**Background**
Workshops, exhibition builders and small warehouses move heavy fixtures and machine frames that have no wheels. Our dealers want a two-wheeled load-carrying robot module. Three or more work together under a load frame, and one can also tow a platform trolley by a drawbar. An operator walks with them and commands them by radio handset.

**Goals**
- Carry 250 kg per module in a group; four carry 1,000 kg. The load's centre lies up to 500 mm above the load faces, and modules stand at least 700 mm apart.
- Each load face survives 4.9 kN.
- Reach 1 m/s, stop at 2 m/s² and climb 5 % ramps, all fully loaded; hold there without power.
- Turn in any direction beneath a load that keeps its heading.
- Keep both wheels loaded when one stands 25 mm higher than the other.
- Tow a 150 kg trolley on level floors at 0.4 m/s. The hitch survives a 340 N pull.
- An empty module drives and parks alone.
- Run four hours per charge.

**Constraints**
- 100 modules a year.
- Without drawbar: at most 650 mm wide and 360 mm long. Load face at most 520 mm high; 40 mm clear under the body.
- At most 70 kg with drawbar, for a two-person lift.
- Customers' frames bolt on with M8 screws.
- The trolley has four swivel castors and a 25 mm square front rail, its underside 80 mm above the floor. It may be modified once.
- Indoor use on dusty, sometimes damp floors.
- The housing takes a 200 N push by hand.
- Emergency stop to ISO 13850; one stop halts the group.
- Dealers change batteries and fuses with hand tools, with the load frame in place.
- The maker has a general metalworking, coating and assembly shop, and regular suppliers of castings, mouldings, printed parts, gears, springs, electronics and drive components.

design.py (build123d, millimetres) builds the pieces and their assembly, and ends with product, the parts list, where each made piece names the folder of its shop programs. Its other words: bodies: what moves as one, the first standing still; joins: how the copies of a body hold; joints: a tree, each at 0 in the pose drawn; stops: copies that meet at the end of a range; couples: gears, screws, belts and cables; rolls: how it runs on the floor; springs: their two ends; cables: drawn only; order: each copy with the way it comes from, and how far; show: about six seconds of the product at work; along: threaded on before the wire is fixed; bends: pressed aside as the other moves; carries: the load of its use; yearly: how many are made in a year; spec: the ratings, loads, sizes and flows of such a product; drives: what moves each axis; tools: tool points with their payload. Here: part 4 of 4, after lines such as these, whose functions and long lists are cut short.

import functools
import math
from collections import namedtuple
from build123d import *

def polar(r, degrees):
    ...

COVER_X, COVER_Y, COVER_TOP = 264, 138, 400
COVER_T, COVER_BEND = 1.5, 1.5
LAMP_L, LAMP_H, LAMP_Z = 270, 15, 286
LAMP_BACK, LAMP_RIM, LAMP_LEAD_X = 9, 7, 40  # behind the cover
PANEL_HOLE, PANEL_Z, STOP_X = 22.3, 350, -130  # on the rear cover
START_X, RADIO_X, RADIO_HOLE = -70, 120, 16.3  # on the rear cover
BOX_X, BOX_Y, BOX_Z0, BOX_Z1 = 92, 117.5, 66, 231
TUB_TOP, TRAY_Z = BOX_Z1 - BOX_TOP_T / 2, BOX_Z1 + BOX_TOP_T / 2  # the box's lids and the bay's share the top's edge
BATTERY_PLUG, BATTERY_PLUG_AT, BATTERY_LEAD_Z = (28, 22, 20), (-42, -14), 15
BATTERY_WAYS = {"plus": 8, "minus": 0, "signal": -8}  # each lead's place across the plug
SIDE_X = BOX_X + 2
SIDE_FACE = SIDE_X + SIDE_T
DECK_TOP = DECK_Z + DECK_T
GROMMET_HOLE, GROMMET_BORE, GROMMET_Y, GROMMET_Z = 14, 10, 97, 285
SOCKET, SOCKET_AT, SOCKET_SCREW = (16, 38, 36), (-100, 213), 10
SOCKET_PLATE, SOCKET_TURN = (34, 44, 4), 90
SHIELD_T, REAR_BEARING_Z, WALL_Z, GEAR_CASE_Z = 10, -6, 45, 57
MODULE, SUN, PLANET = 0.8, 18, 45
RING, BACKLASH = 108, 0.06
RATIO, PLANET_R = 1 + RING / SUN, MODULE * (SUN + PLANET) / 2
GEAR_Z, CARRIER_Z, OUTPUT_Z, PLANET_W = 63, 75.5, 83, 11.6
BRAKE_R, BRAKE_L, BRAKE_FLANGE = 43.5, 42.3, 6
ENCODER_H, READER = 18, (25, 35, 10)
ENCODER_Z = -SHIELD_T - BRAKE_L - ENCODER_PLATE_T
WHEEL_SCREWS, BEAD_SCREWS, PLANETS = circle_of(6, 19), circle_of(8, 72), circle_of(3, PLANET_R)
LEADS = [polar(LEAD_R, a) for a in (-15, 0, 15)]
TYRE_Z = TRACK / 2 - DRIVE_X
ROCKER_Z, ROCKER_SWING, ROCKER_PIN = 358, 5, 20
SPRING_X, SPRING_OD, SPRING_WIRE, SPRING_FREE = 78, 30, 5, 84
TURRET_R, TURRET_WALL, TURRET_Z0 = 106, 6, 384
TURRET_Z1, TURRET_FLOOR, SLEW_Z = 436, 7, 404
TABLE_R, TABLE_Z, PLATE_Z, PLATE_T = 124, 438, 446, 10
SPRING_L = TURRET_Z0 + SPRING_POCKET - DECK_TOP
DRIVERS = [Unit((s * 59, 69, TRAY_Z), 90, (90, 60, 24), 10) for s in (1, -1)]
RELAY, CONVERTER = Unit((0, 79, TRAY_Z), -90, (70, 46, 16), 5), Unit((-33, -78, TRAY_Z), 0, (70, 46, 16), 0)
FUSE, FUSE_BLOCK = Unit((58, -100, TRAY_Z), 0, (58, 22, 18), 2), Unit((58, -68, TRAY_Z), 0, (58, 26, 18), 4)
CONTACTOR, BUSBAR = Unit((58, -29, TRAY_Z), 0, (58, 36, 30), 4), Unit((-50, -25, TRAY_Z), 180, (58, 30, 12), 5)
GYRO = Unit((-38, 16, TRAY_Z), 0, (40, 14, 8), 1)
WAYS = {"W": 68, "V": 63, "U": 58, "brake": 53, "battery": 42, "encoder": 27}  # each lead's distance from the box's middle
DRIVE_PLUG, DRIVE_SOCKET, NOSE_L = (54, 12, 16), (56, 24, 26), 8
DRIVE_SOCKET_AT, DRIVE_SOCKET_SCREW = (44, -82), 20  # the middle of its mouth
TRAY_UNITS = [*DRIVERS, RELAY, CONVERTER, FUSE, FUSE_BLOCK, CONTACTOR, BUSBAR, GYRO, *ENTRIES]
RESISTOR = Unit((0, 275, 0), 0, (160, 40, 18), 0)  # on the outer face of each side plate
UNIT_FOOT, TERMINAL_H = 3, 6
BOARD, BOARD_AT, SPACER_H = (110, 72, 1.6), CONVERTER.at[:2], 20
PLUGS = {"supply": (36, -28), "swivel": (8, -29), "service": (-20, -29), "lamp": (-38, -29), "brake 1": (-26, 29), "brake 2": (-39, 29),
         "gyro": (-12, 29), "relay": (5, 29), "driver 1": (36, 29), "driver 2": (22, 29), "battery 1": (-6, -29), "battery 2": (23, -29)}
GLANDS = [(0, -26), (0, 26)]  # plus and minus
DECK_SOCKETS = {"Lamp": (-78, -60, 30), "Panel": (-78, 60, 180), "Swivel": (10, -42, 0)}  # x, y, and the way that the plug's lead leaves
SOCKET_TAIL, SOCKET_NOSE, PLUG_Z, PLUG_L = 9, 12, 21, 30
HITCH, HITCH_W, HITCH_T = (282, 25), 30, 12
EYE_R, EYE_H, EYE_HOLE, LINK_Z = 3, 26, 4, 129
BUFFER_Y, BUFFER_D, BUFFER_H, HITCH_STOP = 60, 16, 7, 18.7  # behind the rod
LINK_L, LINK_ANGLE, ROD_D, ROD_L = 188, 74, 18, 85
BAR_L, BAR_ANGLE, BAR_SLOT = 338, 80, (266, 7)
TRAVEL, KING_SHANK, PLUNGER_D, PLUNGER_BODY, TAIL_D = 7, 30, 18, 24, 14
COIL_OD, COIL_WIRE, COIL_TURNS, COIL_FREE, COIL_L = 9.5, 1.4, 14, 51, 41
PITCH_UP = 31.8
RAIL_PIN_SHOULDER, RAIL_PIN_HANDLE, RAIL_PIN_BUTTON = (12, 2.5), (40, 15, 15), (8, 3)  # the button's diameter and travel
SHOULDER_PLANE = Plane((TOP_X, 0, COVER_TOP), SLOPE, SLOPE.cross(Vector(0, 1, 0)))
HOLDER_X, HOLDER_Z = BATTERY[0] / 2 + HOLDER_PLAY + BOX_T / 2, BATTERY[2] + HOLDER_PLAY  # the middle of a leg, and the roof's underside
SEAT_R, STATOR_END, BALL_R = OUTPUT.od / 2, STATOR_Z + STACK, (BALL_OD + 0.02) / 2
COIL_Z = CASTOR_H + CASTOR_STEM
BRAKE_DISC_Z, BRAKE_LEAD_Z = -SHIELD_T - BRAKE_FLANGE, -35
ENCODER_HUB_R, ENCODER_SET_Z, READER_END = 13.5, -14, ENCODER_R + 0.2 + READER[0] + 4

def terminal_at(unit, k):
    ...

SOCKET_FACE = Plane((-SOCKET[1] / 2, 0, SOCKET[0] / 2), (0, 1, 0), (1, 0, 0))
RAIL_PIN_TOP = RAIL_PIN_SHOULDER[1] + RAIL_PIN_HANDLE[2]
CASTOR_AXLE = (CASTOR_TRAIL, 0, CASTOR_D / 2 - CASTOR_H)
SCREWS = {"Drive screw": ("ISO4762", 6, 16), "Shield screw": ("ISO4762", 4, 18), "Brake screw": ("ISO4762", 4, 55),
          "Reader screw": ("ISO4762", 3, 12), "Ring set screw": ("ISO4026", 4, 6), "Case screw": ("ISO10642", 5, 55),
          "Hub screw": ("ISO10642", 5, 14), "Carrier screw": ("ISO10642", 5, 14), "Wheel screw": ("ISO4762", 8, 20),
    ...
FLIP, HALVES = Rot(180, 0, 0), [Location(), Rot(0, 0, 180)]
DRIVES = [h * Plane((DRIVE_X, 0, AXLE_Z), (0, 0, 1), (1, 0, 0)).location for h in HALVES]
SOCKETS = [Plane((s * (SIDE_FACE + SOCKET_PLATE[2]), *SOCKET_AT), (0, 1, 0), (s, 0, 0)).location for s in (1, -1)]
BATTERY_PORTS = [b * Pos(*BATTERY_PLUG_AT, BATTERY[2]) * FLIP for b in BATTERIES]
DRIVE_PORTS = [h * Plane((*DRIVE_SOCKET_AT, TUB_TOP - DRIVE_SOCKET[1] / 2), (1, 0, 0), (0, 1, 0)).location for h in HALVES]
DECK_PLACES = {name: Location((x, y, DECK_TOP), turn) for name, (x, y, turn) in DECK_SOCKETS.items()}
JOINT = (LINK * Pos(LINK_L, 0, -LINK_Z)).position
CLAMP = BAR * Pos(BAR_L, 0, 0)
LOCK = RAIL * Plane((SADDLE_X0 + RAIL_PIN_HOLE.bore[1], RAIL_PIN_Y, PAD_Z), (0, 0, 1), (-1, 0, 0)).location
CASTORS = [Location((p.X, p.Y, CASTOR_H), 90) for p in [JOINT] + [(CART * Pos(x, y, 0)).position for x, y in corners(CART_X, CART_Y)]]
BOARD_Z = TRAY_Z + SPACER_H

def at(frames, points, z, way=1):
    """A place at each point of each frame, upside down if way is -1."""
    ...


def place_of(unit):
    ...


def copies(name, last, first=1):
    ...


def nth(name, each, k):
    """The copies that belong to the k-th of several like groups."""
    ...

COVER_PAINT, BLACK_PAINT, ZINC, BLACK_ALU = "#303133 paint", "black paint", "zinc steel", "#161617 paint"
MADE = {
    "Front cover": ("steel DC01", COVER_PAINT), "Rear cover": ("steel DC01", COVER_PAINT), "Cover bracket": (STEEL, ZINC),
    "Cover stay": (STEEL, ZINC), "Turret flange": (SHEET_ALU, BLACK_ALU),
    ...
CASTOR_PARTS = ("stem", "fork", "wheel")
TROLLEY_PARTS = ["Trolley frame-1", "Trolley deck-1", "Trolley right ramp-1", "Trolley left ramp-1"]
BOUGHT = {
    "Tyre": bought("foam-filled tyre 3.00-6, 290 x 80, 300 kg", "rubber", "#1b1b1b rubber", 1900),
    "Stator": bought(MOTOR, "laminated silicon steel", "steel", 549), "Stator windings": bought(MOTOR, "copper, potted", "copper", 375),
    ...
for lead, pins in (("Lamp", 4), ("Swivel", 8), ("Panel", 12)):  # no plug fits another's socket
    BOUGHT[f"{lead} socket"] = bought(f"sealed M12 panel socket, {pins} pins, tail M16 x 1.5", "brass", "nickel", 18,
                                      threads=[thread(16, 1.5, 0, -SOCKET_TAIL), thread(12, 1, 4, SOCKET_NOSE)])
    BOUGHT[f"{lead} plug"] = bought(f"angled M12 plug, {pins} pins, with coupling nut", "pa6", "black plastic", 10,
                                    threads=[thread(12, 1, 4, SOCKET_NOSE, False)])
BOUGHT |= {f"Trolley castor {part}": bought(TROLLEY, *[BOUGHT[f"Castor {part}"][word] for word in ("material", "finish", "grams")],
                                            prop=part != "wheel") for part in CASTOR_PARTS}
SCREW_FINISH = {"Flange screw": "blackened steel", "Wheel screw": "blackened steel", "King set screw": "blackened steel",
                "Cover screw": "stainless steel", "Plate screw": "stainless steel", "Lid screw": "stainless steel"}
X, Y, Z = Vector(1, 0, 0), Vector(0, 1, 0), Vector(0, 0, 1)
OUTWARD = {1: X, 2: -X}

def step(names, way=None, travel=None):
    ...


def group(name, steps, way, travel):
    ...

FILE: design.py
def drive_steps(k):
    """One hub drive, built on the bench and bolted to its side plate; then its wheel."""
    out, one = OUTWARD[k], lambda *names: [f"{name}-{k}" for name in names]
    bearing, (lower, beside) = lambda j: [f"Rotor bearing outer-{j}", f"Rotor bearing inner-{j}"], nth("Ring set screw", 2, k)
    rotor = [step(one("Rotor shaft")), step(one("Rotor key"), Z, 15), step(one("Rotor hub"), -out, 130), step(one("Rotor"), -out, 130),
             step(bearing(2 * k - 1), out, 35), step(bearing(2 * k), -out, 90)]
    output = [step(one("Wheel bearing outer", "Wheel bearing inner")), step(one("Wheel hub"), out, 35), step(nth("Hub screw", 8, k), out, 25),
              step(one("Planet carrier"), -out, 20), step(nth("Carrier screw", 5, k), -out, 20)]
    for j in range(3 * k - 2, 3 * k + 1):
        output += group(f"planet {j}", [step(f"Planet gear-{j}"), step(f"Needle bearing-{j}", -out, 15)], -out, 20)
    drive = [step(one("Motor housing")), step(one("Stator", "Stator windings"), -out, 60), *group(f"rotor {k}", rotor, -out, 90),
             *group(f"shield {k}", [step(one("End shield")), step(one("Wave washer"), out, 15)], -out, 90), step(nth("Shield screw", 4, k), -out, 25),
             step(one("Brake key"), Z, 15), step(one("Brake", "Brake disc"), -out, 80), step(one("Brake circlip"), -out, 50),
             step(one("Encoder plate"), -out, 30), step(nth("Brake screw", 3, k), -out, 65), step(one("Encoder ring"), -out, 25),
             step(lower, -Z, 15), step(beside, out.cross(Z), 15), step(one("Encoder reader"), -out, 25), step(nth("Reader screw", 2, k), -out, 20),
             step(one("Encoder guard"), -out, 30), step(nth("Guard screw", 2, k), -out, 30), step(one("Ring gear"), out, 30),
             *group(f"output {k}", output + [step(nth("Planet pin", 3, k), -out, 30)], out, 40),
             *group(f"seal {k}", [step(one("Seal cap")), step(one("Shaft seal"), out, 12)], out, 25), step(nth("Case screw", 8, k), out, 65)]
    wheel = [step(one("Rim")), step(one("Tyre"), -out, 90), step(one("Bead ring"), -out, 25), step(nth("Bead screw", 8, k), -out, 25)]
    return [*group(f"drive {k}", drive, out, 110), step(nth("Drive screw", 8, k), out, 25),
            step(one("Drive plug"), out.cross(Z), 32), *group(f"wheel {k}", wheel, out, 80), step(nth("Wheel screw", 6, k), out, 30)]


TRAY_SCREWS = 2 * len(TRAY_UNITS)


def box_steps():
    units = ["Fuse-1", "Fuse block-1", "Busbar-1", "Contactor-1", "Inertial sensor-1", "Safety relay-1", "Converter-1", *copies("Motor driver", 2),
             *copies("Cable entry", 2)]
    nuts = [{"put": [f"Lid nut-{k}" for k in numbers], "path": [[0, 10 * y, 0], [30 * x, 0, 0], [0, -50 * y, 0]]}
            for numbers, x, y in (((1, 3), 1, 1), ((2, 4, 5), -1, 1), ((6, 8), -1, -1), ((7, 9, 10), 1, -1))]
    holders = [s for k, way in ((1, Y), (2, -Y))
               for s in group(f"holder {k}", [step(f"Battery holder-{k}"), step(nth("Holder nut", 2, k), way, 10)], Z, 170)]
    return [step("Box tub-1"), step(copies("Box nut", 4), Z, 180), *nuts, *holders, step("Box top-1", Z, 20),
            step(["Drive socket-1", *nth("Battery pad", 2, 1)], -Y, 80), step(["Drive socket-2", *nth("Battery pad", 2, 2)], Y, 80),
            step(copies("Drive socket screw", 4), Z, 25), step("Drive grommet-1", X, 12),
            step("Drive grommet-2", -X, 12), step("Side seal-1", X, 10), step("Side seal-2", -X, 10), step(copies("Cable gland", 2), Z, 15),
            step(units, Z, 40), step(copies("Unit screw", TRAY_SCREWS), Z, 40),
            step(copies("Board spacer", 4), Z, 15), step("Controller board-1", Z, 20), step(copies("Board screw", 4), Z, 15)]


def turret_steps():
    lugs = [s for k, way in ((1, Y), (2, -Y)) for s in group(f"lug {k}", [step(f"Rocker lug-{k}"), step(f"Rocker bush-{k}", way, 20)], -Z, 20)]
    ring = [step(["Slewing ring outer-1", "Slewing ring inner-1"]), step("Encoder spindle-1", -Z, 15), step(copies("Spindle screw", 2), -Z, 20)]
    return [step("Turret-1"), *group("slewing ring", ring, Z, 80), step(copies("Slew screw", 10), Z, 45), step("Encoder ring-3", -Z, 25),
            step("Ring set screw-5", -X, 15), step("Ring set screw-6", Y, 15), step("Encoder reader-3", -Z, 20),
            step(nth("Reader screw", 2, 3), -Z, 20), step(copies("Lug dowel", 4), -Z, 15), *lugs, step(copies("Lug screw", 4), -Z, 65)]


def fitting_steps(k):
    """What one side plate carries."""
    out, socket = OUTWARD[k], (["Isolator-1", "Isolator key-1"], ["Charge socket-1", "Charge cap-1"])[k - 1]
    return [step(f"Socket plate-{k}", out, 10), step([*socket, f"Braking resistor-{k}", *nth("Side grommet", 2, k)], out, 20),
            step(nth("Socket screw", 2, k) + nth("Unit screw", 2, len(TRAY_UNITS) + k), out, 25)]


def battery_steps(k, way):
    """Slid into its holder, clamped, and only then plugged in."""
    return [step(f"Battery-{k}", way, 90), step(f"Battery clamp-{k}", way, 10), step(nth("Battery screw", 2, k), way, 15),
            {"put": [f"Battery plug-{k}"], "path": [[0, 0, NOSE_L + 3], list(32 * way)]}]


def lid_steps(k, way):
    return [step(names, way, 15) for names in (f"Lid gasket-{k}", nth("Lid spacer", 5, k), f"Box lid-{k}", nth("Lid screw", 5, k),
                                               f"Bay gasket-{k}", nth("Bay spacer", 4, k), f"Bay lid-{k}", nth("Bay screw", 4, k))]


def side_steps(k):
    bracket = group("hitch bracket", [step("Cover bracket-1"), step("Hitch lug-1", X, 20)], Z, 220) if k == 1 else [step("Cover bracket-2", Z, 220)]
    return [*bracket, step(nth("Bracket screw", 4, k), Z, 20), step(f"Cover stay-{k}", Z, 20), step(nth("Stay screw", 2, k), Z, 15)]


COVER_SHOULDERS = {"Front cover-1": ["Cover shoulder-1", "Cover shoulder-4"], "Rear cover-1": ["Cover shoulder-2", "Cover shoulder-3"]}


def cover_steps():
    """Each cover is finished on the bench, and its lead is plugged into the deck while it stands off."""
    front, rear = ([step(cover), step(shoulders, Z, 20), step(nth("Flange nut", 6, 3 - k), -Z, 8), step(f"Turret wiper-{k}", Z, 10),
                    step(f"Turret flange-{k}", Z, 10), step(nth("Flange screw", 6, 3 - k), Z, 20)]
                   for k, (cover, shoulders) in enumerate(COVER_SHOULDERS.items(), 1))
    front += [step(["Light bar-1", "Lamp clip-1"], Y, 15)]
    rear += [step(["Stop button-1", "Stop head-1"], Y, 20), step(["Start button-1", "Radio-1"], Y, 40),
             step([*copies("Button nut", 2), "Radio nut-1"], -Y, 35), step("Stop contacts-1", -Y, 20)]
    slant = [(h * Pos(SHOULDER_PLANE.z_dir)).position for h in HALVES]
    return [step([f"{lead} plug-1" for lead in DECK_SOCKETS], Z, 12), *group("front", front, -Y, 160), *group("rear", rear, Y, 160),
            step([*copies("Cover screw", 3), "Hitch buffer-1"], X, 15), step("Cover screw-4", slant[0], 15),
            step(copies("Cover screw", 7, 5), -X, 15), step("Cover screw-8", slant[1], 15)]


def castor_part(part, k):
    return f"Castor {part}-1" if k == 1 else f"Trolley castor {part}-{k - 1}"


def drawbar_steps():
    link, bar, across = Vector(polar(1, LINK_ANGLE)), Vector(polar(1, BAR_ANGLE)), Vector(polar(1, BAR_ANGLE - 90))
    front = [step("Link tube-1"), step("Pivot boss-1", link, 20), step("Hitch rod-1", -link, 25), step("Hitch eye-1", -link, 15),
             step(["Eye bush-1", "Pivot bush-1"], Z, 35)]
    clamp = [step("Cart clamp-1"), step("Rail saddle-1", Z, 15), step(copies("Clamp screw", 2), -Z, 20),
             {"put": ["Rail lever-1"], "path": [list(-25 * bar), [0, 0, 40]]}, step("Rail pad-1", bar, 8)]
    castor = [step([castor_part(part, 1) for part in CASTOR_PARTS]), step("Castor plunger-1", Z, 20)]
    king = [step("King pin-1"), step("Tail bush-1", -Z, 45), step("Plunger bush-1", -Z, 15)]
    rear = [step("Bar tube-1"), step("Bar collar-1", bar, 30), step("Castor block-1", -bar, 15), step("Bar sleeve-1", bar, 20),
            *group("king pin", king, Z, 40), step("King set screw-1", -bar, 20), step("Castor spring-1", -Z, 60), *group("castor", castor, -Z, 55),
            step("Guide screw-1", -across, 20), step("Hinge bush-1", across, 45),
            *group("clamp", clamp, bar, 50), step("Hinge cap-1", across, 10), step("Hinge cap-2", -across, 10), step("Hinge bolt-1", across, 80),
            step("Hinge nut-1", -across, 20), step("Bumper-1", Z, 30), step("Roller bolt-1", across, 65), step("Roller nut-1", -across, 20),
            *group("link", front, Z, 40), step("Pivot cap-1", Z, 10), step("Cap screw-1", Z, 25), step("Hitch pin-1", -Z, 35)]
    trolley = TROLLEY_PARTS + [castor_part(part, k) for part in CASTOR_PARTS for k in range(2, 6)]
    return [*group("drawbar", rear, X, 80), step("Hitch washer-1", Z, 10), step("Hitch bolt-1", Z, 65), step("Hitch nut-1", -Z, 20),
            step(trolley, Z, 120), step(["Rail pin-1", "Rail pin handle-1", "Rail pin button-1"], -bar, 70)]


ORDER = [step("Deck-1"), step(copies("Side plate", 2), -Z, 20), step(copies("Tie", 2), -Z, 20), step(copies("Skid", 2), -Z, 20),
         step(copies("Upright", 2), Z, 20), step([f"{lead} socket-1" for lead in DECK_SOCKETS], Z, 15), *fitting_steps(1), *fitting_steps(2),
         *group("box", box_steps(), -Y, 250), step(copies("Box screw", 4), -Z, 20),
         *drive_steps(1), *drive_steps(2), *battery_steps(1, -Y), *battery_steps(2, Y), *lid_steps(1, -Y), *lid_steps(2, Y),
         *side_steps(1), *side_steps(2), step(copies("Stop sleeve", 2), Z, 20), step(copies("Stop bolt", 2), Z, 80),
         step(copies("Rocker spring", 2), Z, 80), *group("turret", turret_steps(), Z, 70), step(copies("Rocker shim", 2), X, 110),
         step("Rocker pin-1", Y, 35), step("Rocker pin-2", -Y, 35), step(nth("Pin screw", 2, 1), Y, 20), step(nth("Pin screw", 2, 2), -Y, 20),
         *cover_steps(), step("Turntable-1", Z, 25), step(copies("Table screw", 10), Z, 35), step(copies("Dowel", 2), Z, 15),
         step("Load plate-1", Z, 15), step(copies("Plate screw", 12), Z, 25), *drawbar_steps()]

BODIES = {"chassis": ["Deck-1"],
          "rocker": ["Turret-1", "Slewing ring outer-1", "Encoder reader-3", *nth("Reader screw", 2, 3), *copies("Slew screw", 10),
                     *copies("Rocker lug", 2), *copies("Rocker bush", 2), *copies("Lug screw", 4), *copies("Lug dowel", 4)],
          "plate": ["Load plate-1", "Turntable-1", "Slewing ring inner-1", "Encoder spindle-1", "Encoder ring-3", *nth("Ring set screw", 2, 3),
                    *copies("Spindle screw", 2), *copies("Table screw", 10), *copies("Dowel", 2), *copies("Plate screw", 12)],
          "link": [f"{name}-1" for name in ("Hitch eye", "Eye bush", "Hitch rod", "Link tube", "Pivot boss", "Pivot bush")],
          "bar": [f"{name}-1" for name in ("Castor block", "King pin", "King set screw", "Pivot cap", "Cap screw", "Bar tube", "Bar sleeve",
                                           "Bar collar", "Castor spring", "Plunger bush", "Tail bush", "Guide screw")],
          "plunger": ["Castor plunger-1", "Castor stem-1"], "pin button": ["Rail pin button-1"],
          "trolley": [f"{name}-1" for name in ("Cart clamp", "Hinge bush", "Hinge bolt", "Hinge nut", "Bumper", "Roller bolt", "Roller nut",
                                               "Rail saddle", "Rail pad", "Rail lever", "Rail pin", "Rail pin handle")]
          + copies("Hinge cap", 2) + copies("Clamp screw", 2) + TROLLEY_PARTS + copies("Trolley castor stem", 4)}
# One axle does not keep the body upright. A load rides only on three modules or more, and its frame, bolted to their plates, holds them.
# A module tows with an empty plate, held by its drawbar, at 0.5 m/s and 0.3 m/s2 at most, forwards and on the level.
# Alone, its drives balance it, and they lean it back onto its heels before they let go; 23 N m holds it there
JOINTS = [{"name": "rocker", "type": "hinge", "on": "chassis", "moves": "rocker", "at": [0, 0, ROCKER_Z], "axis": Y,
           "range": [-ROCKER_SWING, ROCKER_SWING]},
          {"name": "swivel", "type": "hinge", "on": "rocker", "moves": "plate", "at": [0, 0, SLEW_Z], "axis": Z},
          {"name": "hitch", "type": "hinge", "on": "chassis", "moves": "link", "at": [*HITCH, LINK_Z], "axis": Z, "range": [-164, HITCH_STOP]},
          {"name": "drawbar", "type": "hinge", "on": "link", "moves": "bar", "at": [JOINT.X, JOINT.Y, LINK_Z], "axis": Z, "range": [-174, 64]},
          {"name": "plunger", "type": "slide", "on": "bar", "moves": "plunger", "at": CASTORS[0].position, "axis": Z, "range": [0, TRAVEL]},
          # The bar rises to the bumper. On a level floor it ends at 0; over a crest it drops 19 degrees more, to the clamp's lip
          {"name": "pitch", "type": "hinge", "on": "bar", "moves": "trolley", "at": CLAMP.position, "axis": Vector(polar(1, BAR_ANGLE - 90)),
           "range": [0, PITCH_UP]},
          {"name": "pin button", "type": "slide", "on": "trolley", "moves": "pin button", "at": (LOCK * Pos(0, 0, RAIL_PIN_TOP)).position,
           "axis": Vector(polar(1, BAR_ANGLE)), "range": [0, RAIL_PIN_BUTTON[1]]}]
JOINS = [["Deck-1", other, "weld"] for other in copies("Side plate", 2) + copies("Upright", 2)]  # MIG fillets
JOINS += [[plate, tie, "weld"] for plate in copies("Side plate", 2) + copies("Skid", 2) for tie in copies("Tie", 2)]
JOINS += [[holder, "Box tub-1", "weld"] for holder in copies("Battery holder", 2)]  # TIG from below, ground flush
JOINS += [[f"{a}-1", f"{b}-1", "weld"]  # TIG
          for a, b in (("Box tub", "Box top"), ("Cover bracket", "Hitch lug"), ("Hitch eye", "Hitch rod"), ("Hitch rod", "Link tube"),
                       ("Link tube", "Pivot boss"), ("Castor block", "Bar tube"), ("Bar tube", "Bar sleeve"), ("Bar tube", "Bar collar"),
                       ("Cart clamp", "Rail saddle"))]
JOINS += [[shoulder, cover, "weld"] for cover, shoulders in COVER_SHOULDERS.items() for shoulder in shoulders]  # TIG, ground flush
JOINS += [[nut, "Box tub-1", "press"] for nut in copies("Lid nut", 10) + copies("Box nut", 4)]
JOINS += [[nut, cover, "press"] for k, cover in ((1, "Rear cover-1"), (2, "Front cover-1")) for nut in nth("Flange nut", 6, k)]
JOINS += [["Light bar-1", "Front cover-1", "glue"], ["Eye bush-1", "Hitch eye-1", "press"], ["Pivot bush-1", "Pivot boss-1", "press"]]
JOINS += [["Lamp clip-1", "Front cover-1", "glue"], ["Plunger bush-1", "King pin-1", "press"], ["Tail bush-1", "King pin-1", "press"]]
JOINS += [[dowel, "Turntable-1", "press"] for dowel in copies("Dowel", 2)]
JOINS += [[dowel, "Turret-1", "press"] for dowel in copies("Lug dowel", 4)]
JOINS += [[grommet, "Box tub-1", "snap"] for grommet in copies("Drive grommet", 2)] + [["Rail pad-1", "Rail lever-1", "snap"]]
JOINS += [[seal, "Box top-1", "glue"] for seal in copies("Side seal", 2)]
COUPLES, WHEELS = [], []
for k, side in ((1, "right"), (2, "left")):
    wheel, rotor = f"{side} wheel", f"{side} rotor"
    BODIES[wheel] = [f"{name}-{k}" for name in ("Tyre", "Rim", "Bead ring", "Wheel hub", "Wheel bearing inner", "Planet carrier")]
    for name, each in (("Bead screw", 8), ("Wheel screw", 6), ("Hub screw", 8), ("Carrier screw", 5), ("Planet pin", 3)):
        BODIES[wheel] += nth(name, each, k)
    BODIES[rotor] = [f"{name}-{k}" for name in ("Rotor shaft", "Rotor hub", "Rotor", "Rotor key", "Brake key", "Brake disc", "Encoder ring")]
    BODIES[rotor] += [f"Brake circlip-{k}"] + nth("Ring set screw", 2, k) + nth("Rotor bearing inner", 2, k)
    JOINTS += [{"name": name, "type": "hinge", "on": "chassis", "moves": name, "at": (DRIVES[k - 1] * Pos(0, 0, z)).position, "axis": X}
               for name, z in ((wheel, TYRE_Z), (rotor, STATOR_END))]
    COUPLES.append({"follows": rotor, "drive": wheel, "ratio": RATIO, "between": [f"Rotor shaft-{k}", f"Planet gear-{3 * k}"], "planet": True})
    for j, place in enumerate(at([DRIVES[k - 1]], PLANETS, GEAR_Z), 3 * k - 2):
        BODIES[f"planet {j}"] = [f"Planet gear-{j}", f"Needle bearing-{j}"]
        JOINTS.append({"name": f"planet {j}", "type": "hinge", "on": wheel, "moves": f"planet {j}", "at": place.position, "axis": X})
        COUPLES.append({"follows": f"planet {j}", "drive": wheel, "ratio": -RING / PLANET, "between": [f"Planet gear-{j}", f"Ring gear-{k}"],
                        "planet": True})
        JOINS += [[f"Needle bearing-{j}", f"Planet gear-{j}", "press"], [f"Planet pin-{j}", f"Planet carrier-{k}", "press"]]
    JOINS += [[f"{a}-{k}", f"{b}-{k}", how]
              for a, b, how in (("Stator", "Motor housing", "glue"), ("Rotor", "Rotor hub", "glue"), ("Rotor hub", "Rotor shaft", "press"),
                                ("Shaft seal", "Seal cap", "press"), ("Tyre", "Rim", "press"), ("Rocker bush", "Rocker lug", "press"),
                                ("Brake circlip", "Rotor shaft", "snap"), ("Drive plug", "Drive socket", "snap"),
                                ("Battery plug", "Battery", "snap"))]
    JOINS += [[part, f"Battery holder-{k}", how] for name, how in (("Holder nut", "press"), ("Battery pad", "glue")) for part in nth(name, 2, k)]
    JOINS += [[ring, f"Rotor shaft-{k}", "press"] for ring in nth("Rotor bearing inner", 2, k)]
    JOINS += [[f"Rotor bearing outer-{2 * k - 1}", f"Motor housing-{k}", "glue"]]
    JOINS += [[grommet, f"Side plate-{k}", "snap"] for grommet in nth("Side grommet", 2, k)]
    WHEELS.append([wheel, f"Tyre-{k}"])
for place, body, grip in zip(SOCKETS, ("Isolator", "Charge socket"), ("Isolator key", "Charge cap")):
    BODIES[grip.lower()] = [f"{grip}-1"]
    JOINTS.append({"name": grip.lower(), "type": "hinge", "on": "chassis", "moves": grip.lower(), "at": (place * SOCKET_FACE.location).position,
                   "axis": Y, "range": [0, SOCKET_TURN], "holds_by": [f"{body}-1", f"{grip}-1"]})
for k, place in enumerate(CASTORS, 1):
    BODIES[f"fork {k}"], BODIES[f"castor {k}"] = [castor_part("fork", k)], [castor_part("wheel", k)]
    JOINTS += [{"name": f"fork {k}", "type": "hinge", "on": "plunger" if k == 1 else "trolley", "moves": f"fork {k}", "at": place.position,
                "axis": Z},
               {"name": f"castor {k}", "type": "hinge", "on": f"fork {k}", "moves": f"castor {k}", "at": (place * Pos(CASTOR_AXLE)).position,
                "axis": X}]
    WHEELS.append([f"castor {k}", castor_part("wheel", k)])


def cable(d, colour, *course, rocking=0):
    """A cable along straight runs, with a bend of four diameters at each corner; its first points may ride on the rocker."""
    course = [Vector(p) for p in course]
    ways = [(b - a).normalized() for a, b in zip(course, course[1:])]
    points = [(course[0], ways[0])]
    for corner, before, after, a, b in zip(course[1:], course, course[2:], ways, ways[1:]):
        reach = min(4 * d * math.tan(math.radians(a.get_angle(b)) / 2),
                    *((corner - p).length * (0.95 if p in (course[0], course[-1]) else 0.49) for p in (before, after)))
        points += [(corner - a * reach, a), (corner + b * reach, b)]
    points.append((course[-1], ways[-1]))
    return {"d": d, "finish": colour + " rubber", "through": [["rocker" if k < rocking else "chassis", p, way] for k, (p, way) in enumerate(points)]}


def terminal(unit, k):
    return (place_of(unit) * Pos(*terminal_at(unit, k), unit.size[2] + TERMINAL_H)).position


def port(s, name):
    """A terminal of the right (1) or left (-1) driver, each row counted from the outside."""
    row, k = divmod(("W", "V", "U", "CAN", "encoder", "resistor", "plus", "minus", "STO", "CAN out").index(name), 5)
    return terminal(DRIVERS[s < 0], 5 * row + (k if s > 0 else 4 - k))


def plug(name):
    return Vector(*BOARD_AT, BOARD_Z + BOARD[2]) + Vector(PLUGS[name])


def over(z, *points):
    return [(Vector(p).X, Vector(p).Y, z) for p in points]


def arch(a, z, *rest):
    """Up from a, level at z by the places between, and down to the last."""
    return [a, *over(z, a, *rest), rest[-1]]


def tail(lead, dy=0):
    return Vector(*DECK_SOCKETS[lead][:2], DECK_TOP - SOCKET_TAIL) + Y * dy


def outlet(lead, beyond=0):
    return (DECK_PLACES[lead] * Pos(PLUG_L + beyond, 0, PLUG_Z)).position


def from_converter(s, dy, x, *then):
    """One of its leads, out from its right (1) or left (-1) end and along the tray to x."""
    return over(TRAY_Z + 10, (BOARD_AT[0] + s * (CONVERTER.size[0] / 2 - 10), BOARD_AT[1] + dy), (x, BOARD_AT[1] + dy), *then)


def to_side(s, a, z, via, dy, dz, pin):
    """From a terminal in the bay, out through the front grommet, and down to a pin of the isolator (1) or the charge socket (-1)."""
    y, high = dy - GROMMET_Y, GROMMET_Z + dz
    in_line = [(s * (SIDE_X - 14), y, high)] if abs(a.Y - y) > 1 else []
    end = (s * (SIDE_FACE + SOCKET_PLATE[2] + SOCKET[0] / 2), SOCKET_AT[0] + pin, SOCKET_AT[1] + SOCKET[2] / 2)
    return [a, *over(z, a, *via), *in_line, (s * (SIDE_FACE + 17), y, high), end]


def from_battery(k, way, *then):
    """Out of the back of its plug, and level over the holder's roof."""
    start = (BATTERY_PORTS[k - 1] * Pos(BATTERY_WAYS[way], -BATTERY_PLUG[1] / 2, -BATTERY_LEAD_Z)).position
    return over(start.Z, start, *[(start.X if x is None else x, y) for x, y in then])


def drive_way(k, way, z):
    """A lead's place on the drive's plug and socket, at z from their joint."""
    return (DRIVE_PORTS[k - 1] * Pos(WAYS[way] - DRIVE_SOCKET_AT[0], 0, z)).position


def to_plug(k, way, z):
    """Level at z under the socket, and round in a loop at the box's mouth into the drive's plug."""
    turn = drive_way(k, way, -DRIVE_PLUG[2] - 14)
    return [*over(z, turn), turn, drive_way(k, way, -DRIVE_PLUG[2])]


def from_socket(k, way, z, *then):
    """From the back of the drive's socket, up through the cable entry and across the bay."""
    back = drive_way(k, way, DRIVE_SOCKET[2])
    return [back, *arch((back.X, 0, back.Z), z, *then)]

# Rails: 50 V from the two batteries in series, 40 A fuse, isolator, fuse block, then the contactor to both drivers (20 A each, 45 A peak),
# on 6 mm2; all returns meet on the busbar, one wire to a terminal. Behind the isolator, the fuse block feeds the charge socket through 15 A,
# on 2.5 mm2, and the converter through 5 A. That gives 24 V, 3 A to the controller board, and through it to the safety relay and the radio.
# The board makes 5 V, 1 A for the swivel encoder, and 3.3 V for the inertial sensor. It commands the drivers and hears the radio over CAN,
# switches the light bar behind a fuse of 0.5 A, and drives nowhere while the charge socket's pilot pins are bridged.
# It opens both brakes at 0.83 A each, then holds them at half their voltage, 5 W each, so that the batteries beside them stay cool.
# An outside 24 V on the socket's other two pins opens them on a dead robot.
# Each drive's three phases, brake and encoder end in one keyed plug on leads of 130 or more, 20 inside the box's mouth.
# Each battery has a keyed, touch-safe plug on its top. Its thermistor and its warning contact both float, and reach the board, which parks
# the module before a battery cuts out.
# Each driver switches its own braking resistor, 500 W at 59 V, and reads its thermal switch.
# The stop button and the radio's two stop channels lie in series on the safety relay; the radio opens on a stop of any module of the group
# or of the handset, or when it hears none. The relay tells the board at once, which stops on a ramp; after 2 s it drops the contactor,
# both drivers' STO inputs and the brakes' 24 V. Only the start button resets it, and only with the contactor's mirror contact closed.
# The covers' leads have loops, so that each cover stands off before it is undone. The lamp's is clipped to its cover and lies over the deck;
# from the clip to the plug it is too short to reach a tyre. Screw terminals are wired on the bench;
# the leads of the deck's sockets, the resistors and the pilot pins end in keyed plugs just behind the bay's lids.
# The CAN pair and the swivel encoder's two RS-422 pairs pass TVS arrays at the board's plugs.
# SIGNAL and BUNDLE cables have several cores, with the return among them; ties and terminal covers are left undrawn
POWER, CHARGING, PHASE, FEED, SIGNAL, BUNDLE = 4.4, 3.4, 2.6, 2.2, 3.5, 4.4
LAMP_LEAD_Y, LAMP_LOOP_X, LAMP_LOOP_Z = COVER_T + LAMP_BACK / 2 - COVER_Y, -50, ROCKER_Z + 2  # over the upright, between lug and spring
LOW_Z = BOX_Z0 + HOLDER_Z + 12
PLUS_Y, MINUS_Y = (y for x, y in GLANDS)
STOP_BACK, STOP_SIDE = Vector(STOP_X, COVER_Y - 47, PANEL_Z), Vector(STOP_X + 10, COVER_Y - 41, PANEL_Z + 10)
CABLES = [
    cable(POWER, "red", *from_battery(1, "minus", (None, -14), (-10, -14), (-10, 40)), *from_battery(2, "plus", (None, 40))[::-1]),
    cable(POWER, "red", *from_battery(1, "plus", (None, PLUS_Y), GLANDS[0]), *over(274, GLANDS[0], terminal(FUSE, 0)), terminal(FUSE, 0)),
    cable(POWER, "black", *from_battery(2, "minus", (None, MINUS_Y), GLANDS[1]), *over(272, GLANDS[1], terminal(BUSBAR, 1)), terminal(BUSBAR, 1)),
    cable(POWER, "red", *to_side(1, terminal(FUSE, 1), GROMMET_Z, [], -2.3, 0, -8)),
    cable(POWER, "red", *to_side(1, terminal(FUSE_BLOCK, 0), GROMMET_Z, [], 2.3, 0, 8)),
    cable(POWER, "red", *arch(terminal(FUSE_BLOCK, 3), 286, terminal(CONTACTOR, 2))),
    cable(POWER, "red", *arch(terminal(CONTACTOR, 3), 290, port(1, "plus"))),
    cable(POWER, "red", *arch(terminal(CONTACTOR, 1), 299, port(-1, "plus"))),
    cable(POWER, "black", *arch(terminal(BUSBAR, 0), 290, port(1, "minus"))),
    cable(POWER, "black", *arch(terminal(BUSBAR, 3), 290, port(-1, "minus"))),
    cable(CHARGING, "red", *to_side(-1, terminal(FUSE_BLOCK, 2), 296, [(-40, -90)], 0, 2.4, 0)),
    cable(CHARGING, "black", *to_side(-1, terminal(BUSBAR, 4), 284, [], 2.1, -1.2, 8)),
    cable(SIGNAL, "green", *to_side(-1, plug("service"), 284, [], -2.1, -1.2, -8)),
    cable(FEED, "red", *from_converter(1, 12, 28)[:-1], *arch((28, BOARD_AT[1] + 12, TRAY_Z + 10), 268, terminal(FUSE_BLOCK, 1))),
    cable(FEED, "black", *from_converter(-1, 12, -76), *arch((-76, -37, TRAY_Z + 10), 264, terminal(BUSBAR, 2))),
    cable(SIGNAL, "grey", *from_converter(1, -12, 28)[:-1], *arch((28, BOARD_AT[1] - 12, TRAY_Z + 10), 280, plug("supply"))),
    cable(SIGNAL, "yellow", *arch(plug("relay"), 280, terminal(RELAY, 3))),
    cable(SIGNAL, "yellow", *arch(terminal(RELAY, 4), 294, (10, 0), terminal(CONTACTOR, 0))),
    cable(SIGNAL, "yellow", *arch(tail("Panel", 2), 284, terminal(RELAY, 1))),
    cable(SIGNAL, "violet", *arch(tail("Panel", -2), 280, port(-1, "CAN out"))),
    cable(SIGNAL, "blue", *arch(terminal(GYRO, 0), 280, plug("gyro"))),
    cable(SIGNAL, "blue", *arch(tail("Swivel"), 286, plug("swivel"))),
    cable(SIGNAL, "white", *arch(tail("Lamp"), 276, plug("lamp"))),
    cable(2.6, "blue", *over(TURRET_Z0 - READER[2] / 2, (READER_END, 0), (READER_END + 9, 0), (READER_END + 9, outlet("Swivel").Y)),
          outlet("Swivel", 35), outlet("Swivel"), rocking=4),
    cable(SIGNAL, "white", (LAMP_LEAD_X, LAMP_LEAD_Y, LAMP_Z + LAMP_H / 2 + LAMP_RIM),
          *over(LAMP_LOOP_Z, (LAMP_LEAD_X, LAMP_LEAD_Y), (LAMP_LOOP_X, -120), (LAMP_LOOP_X, -55)),
          (LAMP_LOOP_X, -2, 345), (-20, -2, 334), outlet("Lamp", 35), outlet("Lamp")),
    cable(BUNDLE, "grey", STOP_BACK, (STOP_X, 10, PANEL_Z), (-170, 10, PANEL_Z - 8), outlet("Panel", 62), outlet("Panel")),
    cable(SIGNAL, "grey", (START_X, COVER_Y - 30, PANEL_Z), (START_X, STOP_SIDE.Y, PANEL_Z), STOP_SIDE + X * 20, STOP_SIDE),
    cable(SIGNAL, "grey", (RADIO_X, COVER_Y - 14, PANEL_Z), *arch((RADIO_X, 112, PANEL_Z), 382, (STOP_X, 112, PANEL_Z + 19))),
]
for k, s in ((1, 1), (2, -1)):
    world = lambda *p: (DRIVES[k - 1] * Pos(*p)).position
    for (x, y), phase, colour in zip(LEADS, "UVW", ("brown", "black", "grey")):
        start = world(x, y, -SHIELD_T)
        CABLES += [cable(PHASE, colour, start, (s * WAYS[phase], start.Y, start.Z), *to_plug(k, phase, start.Z)),
                   cable(PHASE, colour, *from_socket(k, phase, 275, port(s, phase)))]
    for way, colour, start in (("brake", "orange", world(BRAKE_R + 4, 0, BRAKE_LEAD_Z)),
                               ("encoder", "blue", world(READER_END, 0, ENCODER_Z - READER[2] / 2))):
        x = s * WAYS[way]
        CABLES.append(cable(SIGNAL, colour, start, *over(start.Z + 13, start, (x, -26 * s)), (x, -52 * s, LOW_Z), *to_plug(k, way, LOW_Z)))
    lead, entry = (s * (SIDE_FACE + 13), RESISTOR.size[0] / 2 - 10, GROMMET_Z), (-s * WAYS["battery"], 0)
    CABLES += [cable(SIGNAL, "orange", *from_socket(k, "brake", 272, *[BUSBAR.at] * (s < 0), plug(f"brake {k}"))),
               cable(SIGNAL, "blue", *from_socket(k, "encoder", 278, port(s, "encoder"))),
               cable(SIGNAL, "green", *from_battery(k, "signal", (None, -30 * s), entry),
                     *over(290, entry, plug(f"battery {k}")), plug(f"battery {k}")),
               cable(SIGNAL, "violet", *arch(plug(f"driver {k}"), 284, port(s, "CAN"))),
               cable(SIGNAL, "yellow", *arch(terminal(RELAY, 1 + s), 278, (s * 29, 110), port(s, "STO"))),
               cable(BUNDLE, "white", lead, *over(GROMMET_Z, (lead[0], GROMMET_Y), port(s, "resistor")), port(s, "resistor"))]


def castors_at(degrees):
    return {f"fork {k}": degrees for k in range(1, len(CASTORS) + 1)}


product = {
    "name": "Modular load-carrying mobile robot with drawbar",
    "yearly": 100,
    "pieces": {**{name: {"folder": name.lower().replace(" ", "_"), "material": material, "finish": finish}
                  for name, (material, finish) in MADE.items()}, **BOUGHT,
               **{name: {"bought": f"{standard} M{d}x{length}", "finish": SCREW_FINISH.get(name, ZINC)}
                  for name, (standard, d, length) in SCREWS.items()}},
    "bodies": BODIES,
    "joins": JOINS,
    "joints": JOINTS,
    "couples": COUPLES,
    "stops": [{"joint": "rocker", "at": s * ROCKER_SWING, "between": ["Turret-1", f"Stop sleeve-{k}"]} for k, s in ((1, 1), (2, -1))]
    + [{"joint": "pitch", "at": PITCH_UP, "between": ["Bar tube-1", "Bumper-1"]},
       {"joint": "hitch", "at": HITCH_STOP, "between": ["Hitch rod-1", "Hitch buffer-1"]},
       {"joint": "plunger", "at": TRAVEL, "between": ["Castor stem-1", "Castor block-1"]},
       {"joint": "plunger", "at": 0, "between": ["Castor plunger-1", "Guide screw-1"]}],
    "bends": [[wiper, "Turret-1"] for wiper in copies("Turret wiper", 2)],
    "springs": [{"copy": f"Rocker spring-{k}", "from": ["chassis", [s * SPRING_X, 0, DECK_TOP]],
                 "to": ["rocker", [s * SPRING_X, 0, DECK_TOP + SPRING_L]]} for k, s in ((1, 1), (2, -1))]
    + [{"copy": "Castor spring-1", "from": ["plunger", [JOINT.X, JOINT.Y, COIL_Z]], "to": ["bar", [JOINT.X, JOINT.Y, COIL_Z + COIL_L]]}],
    # 4.3 N m x 7 x 0.95 at the wheel; the drivers limit the peak to 32 A, and the speed to 73 rpm
    "drives": [{"joint": wheel, "by": [f"Stator-{k}", f"Rotor-{k}"], "rated": 28, "peak": 60, "speed": 438, "brake": True}
               for k, wheel in ((1, "right wheel"), (2, "left wheel"))],
    "tools": [{"on": "Load plate-1", "at": [0, 0, PLATE_Z + PLATE_T], "payload_kg": 250}],
    # Towing from one side, the near wheel gives 1.33 times the pull. It grips for 100 N, enough for a trolley of 150 kg
    "rolls": {"along": [0, -1, 0], "wheels": WHEELS},
    "cables": CABLES,
    "order": ORDER,
    "carries": [{"on": ["Load plate-1"], "newtons": 2450}],
    "show": [{"move": {"roll": 450}, "seconds": 2},
             {"move": {"swivel": 180, "rocker": 4, "drawbar": -30, **castors_at(-70)}, "seconds": 1.5},
             {"move": {"swivel": 360, "rocker": -4, "hitch": -35, "drawbar": 35, **castors_at(60)}, "seconds": 1.5},
             {"move": {"roll": 900, "rocker": 0, "hitch": 0, "drawbar": 0, **castors_at(0)}, "light": True, "seconds": 2}],
    "spec": {"grams": 54000, "volts": 48,
             "loads": [{"on": "Load plate-1", "newtons": 4900, "way": -Z}, {"on": "Hitch pin-1", "newtons": 340, "way": Y}]},
}
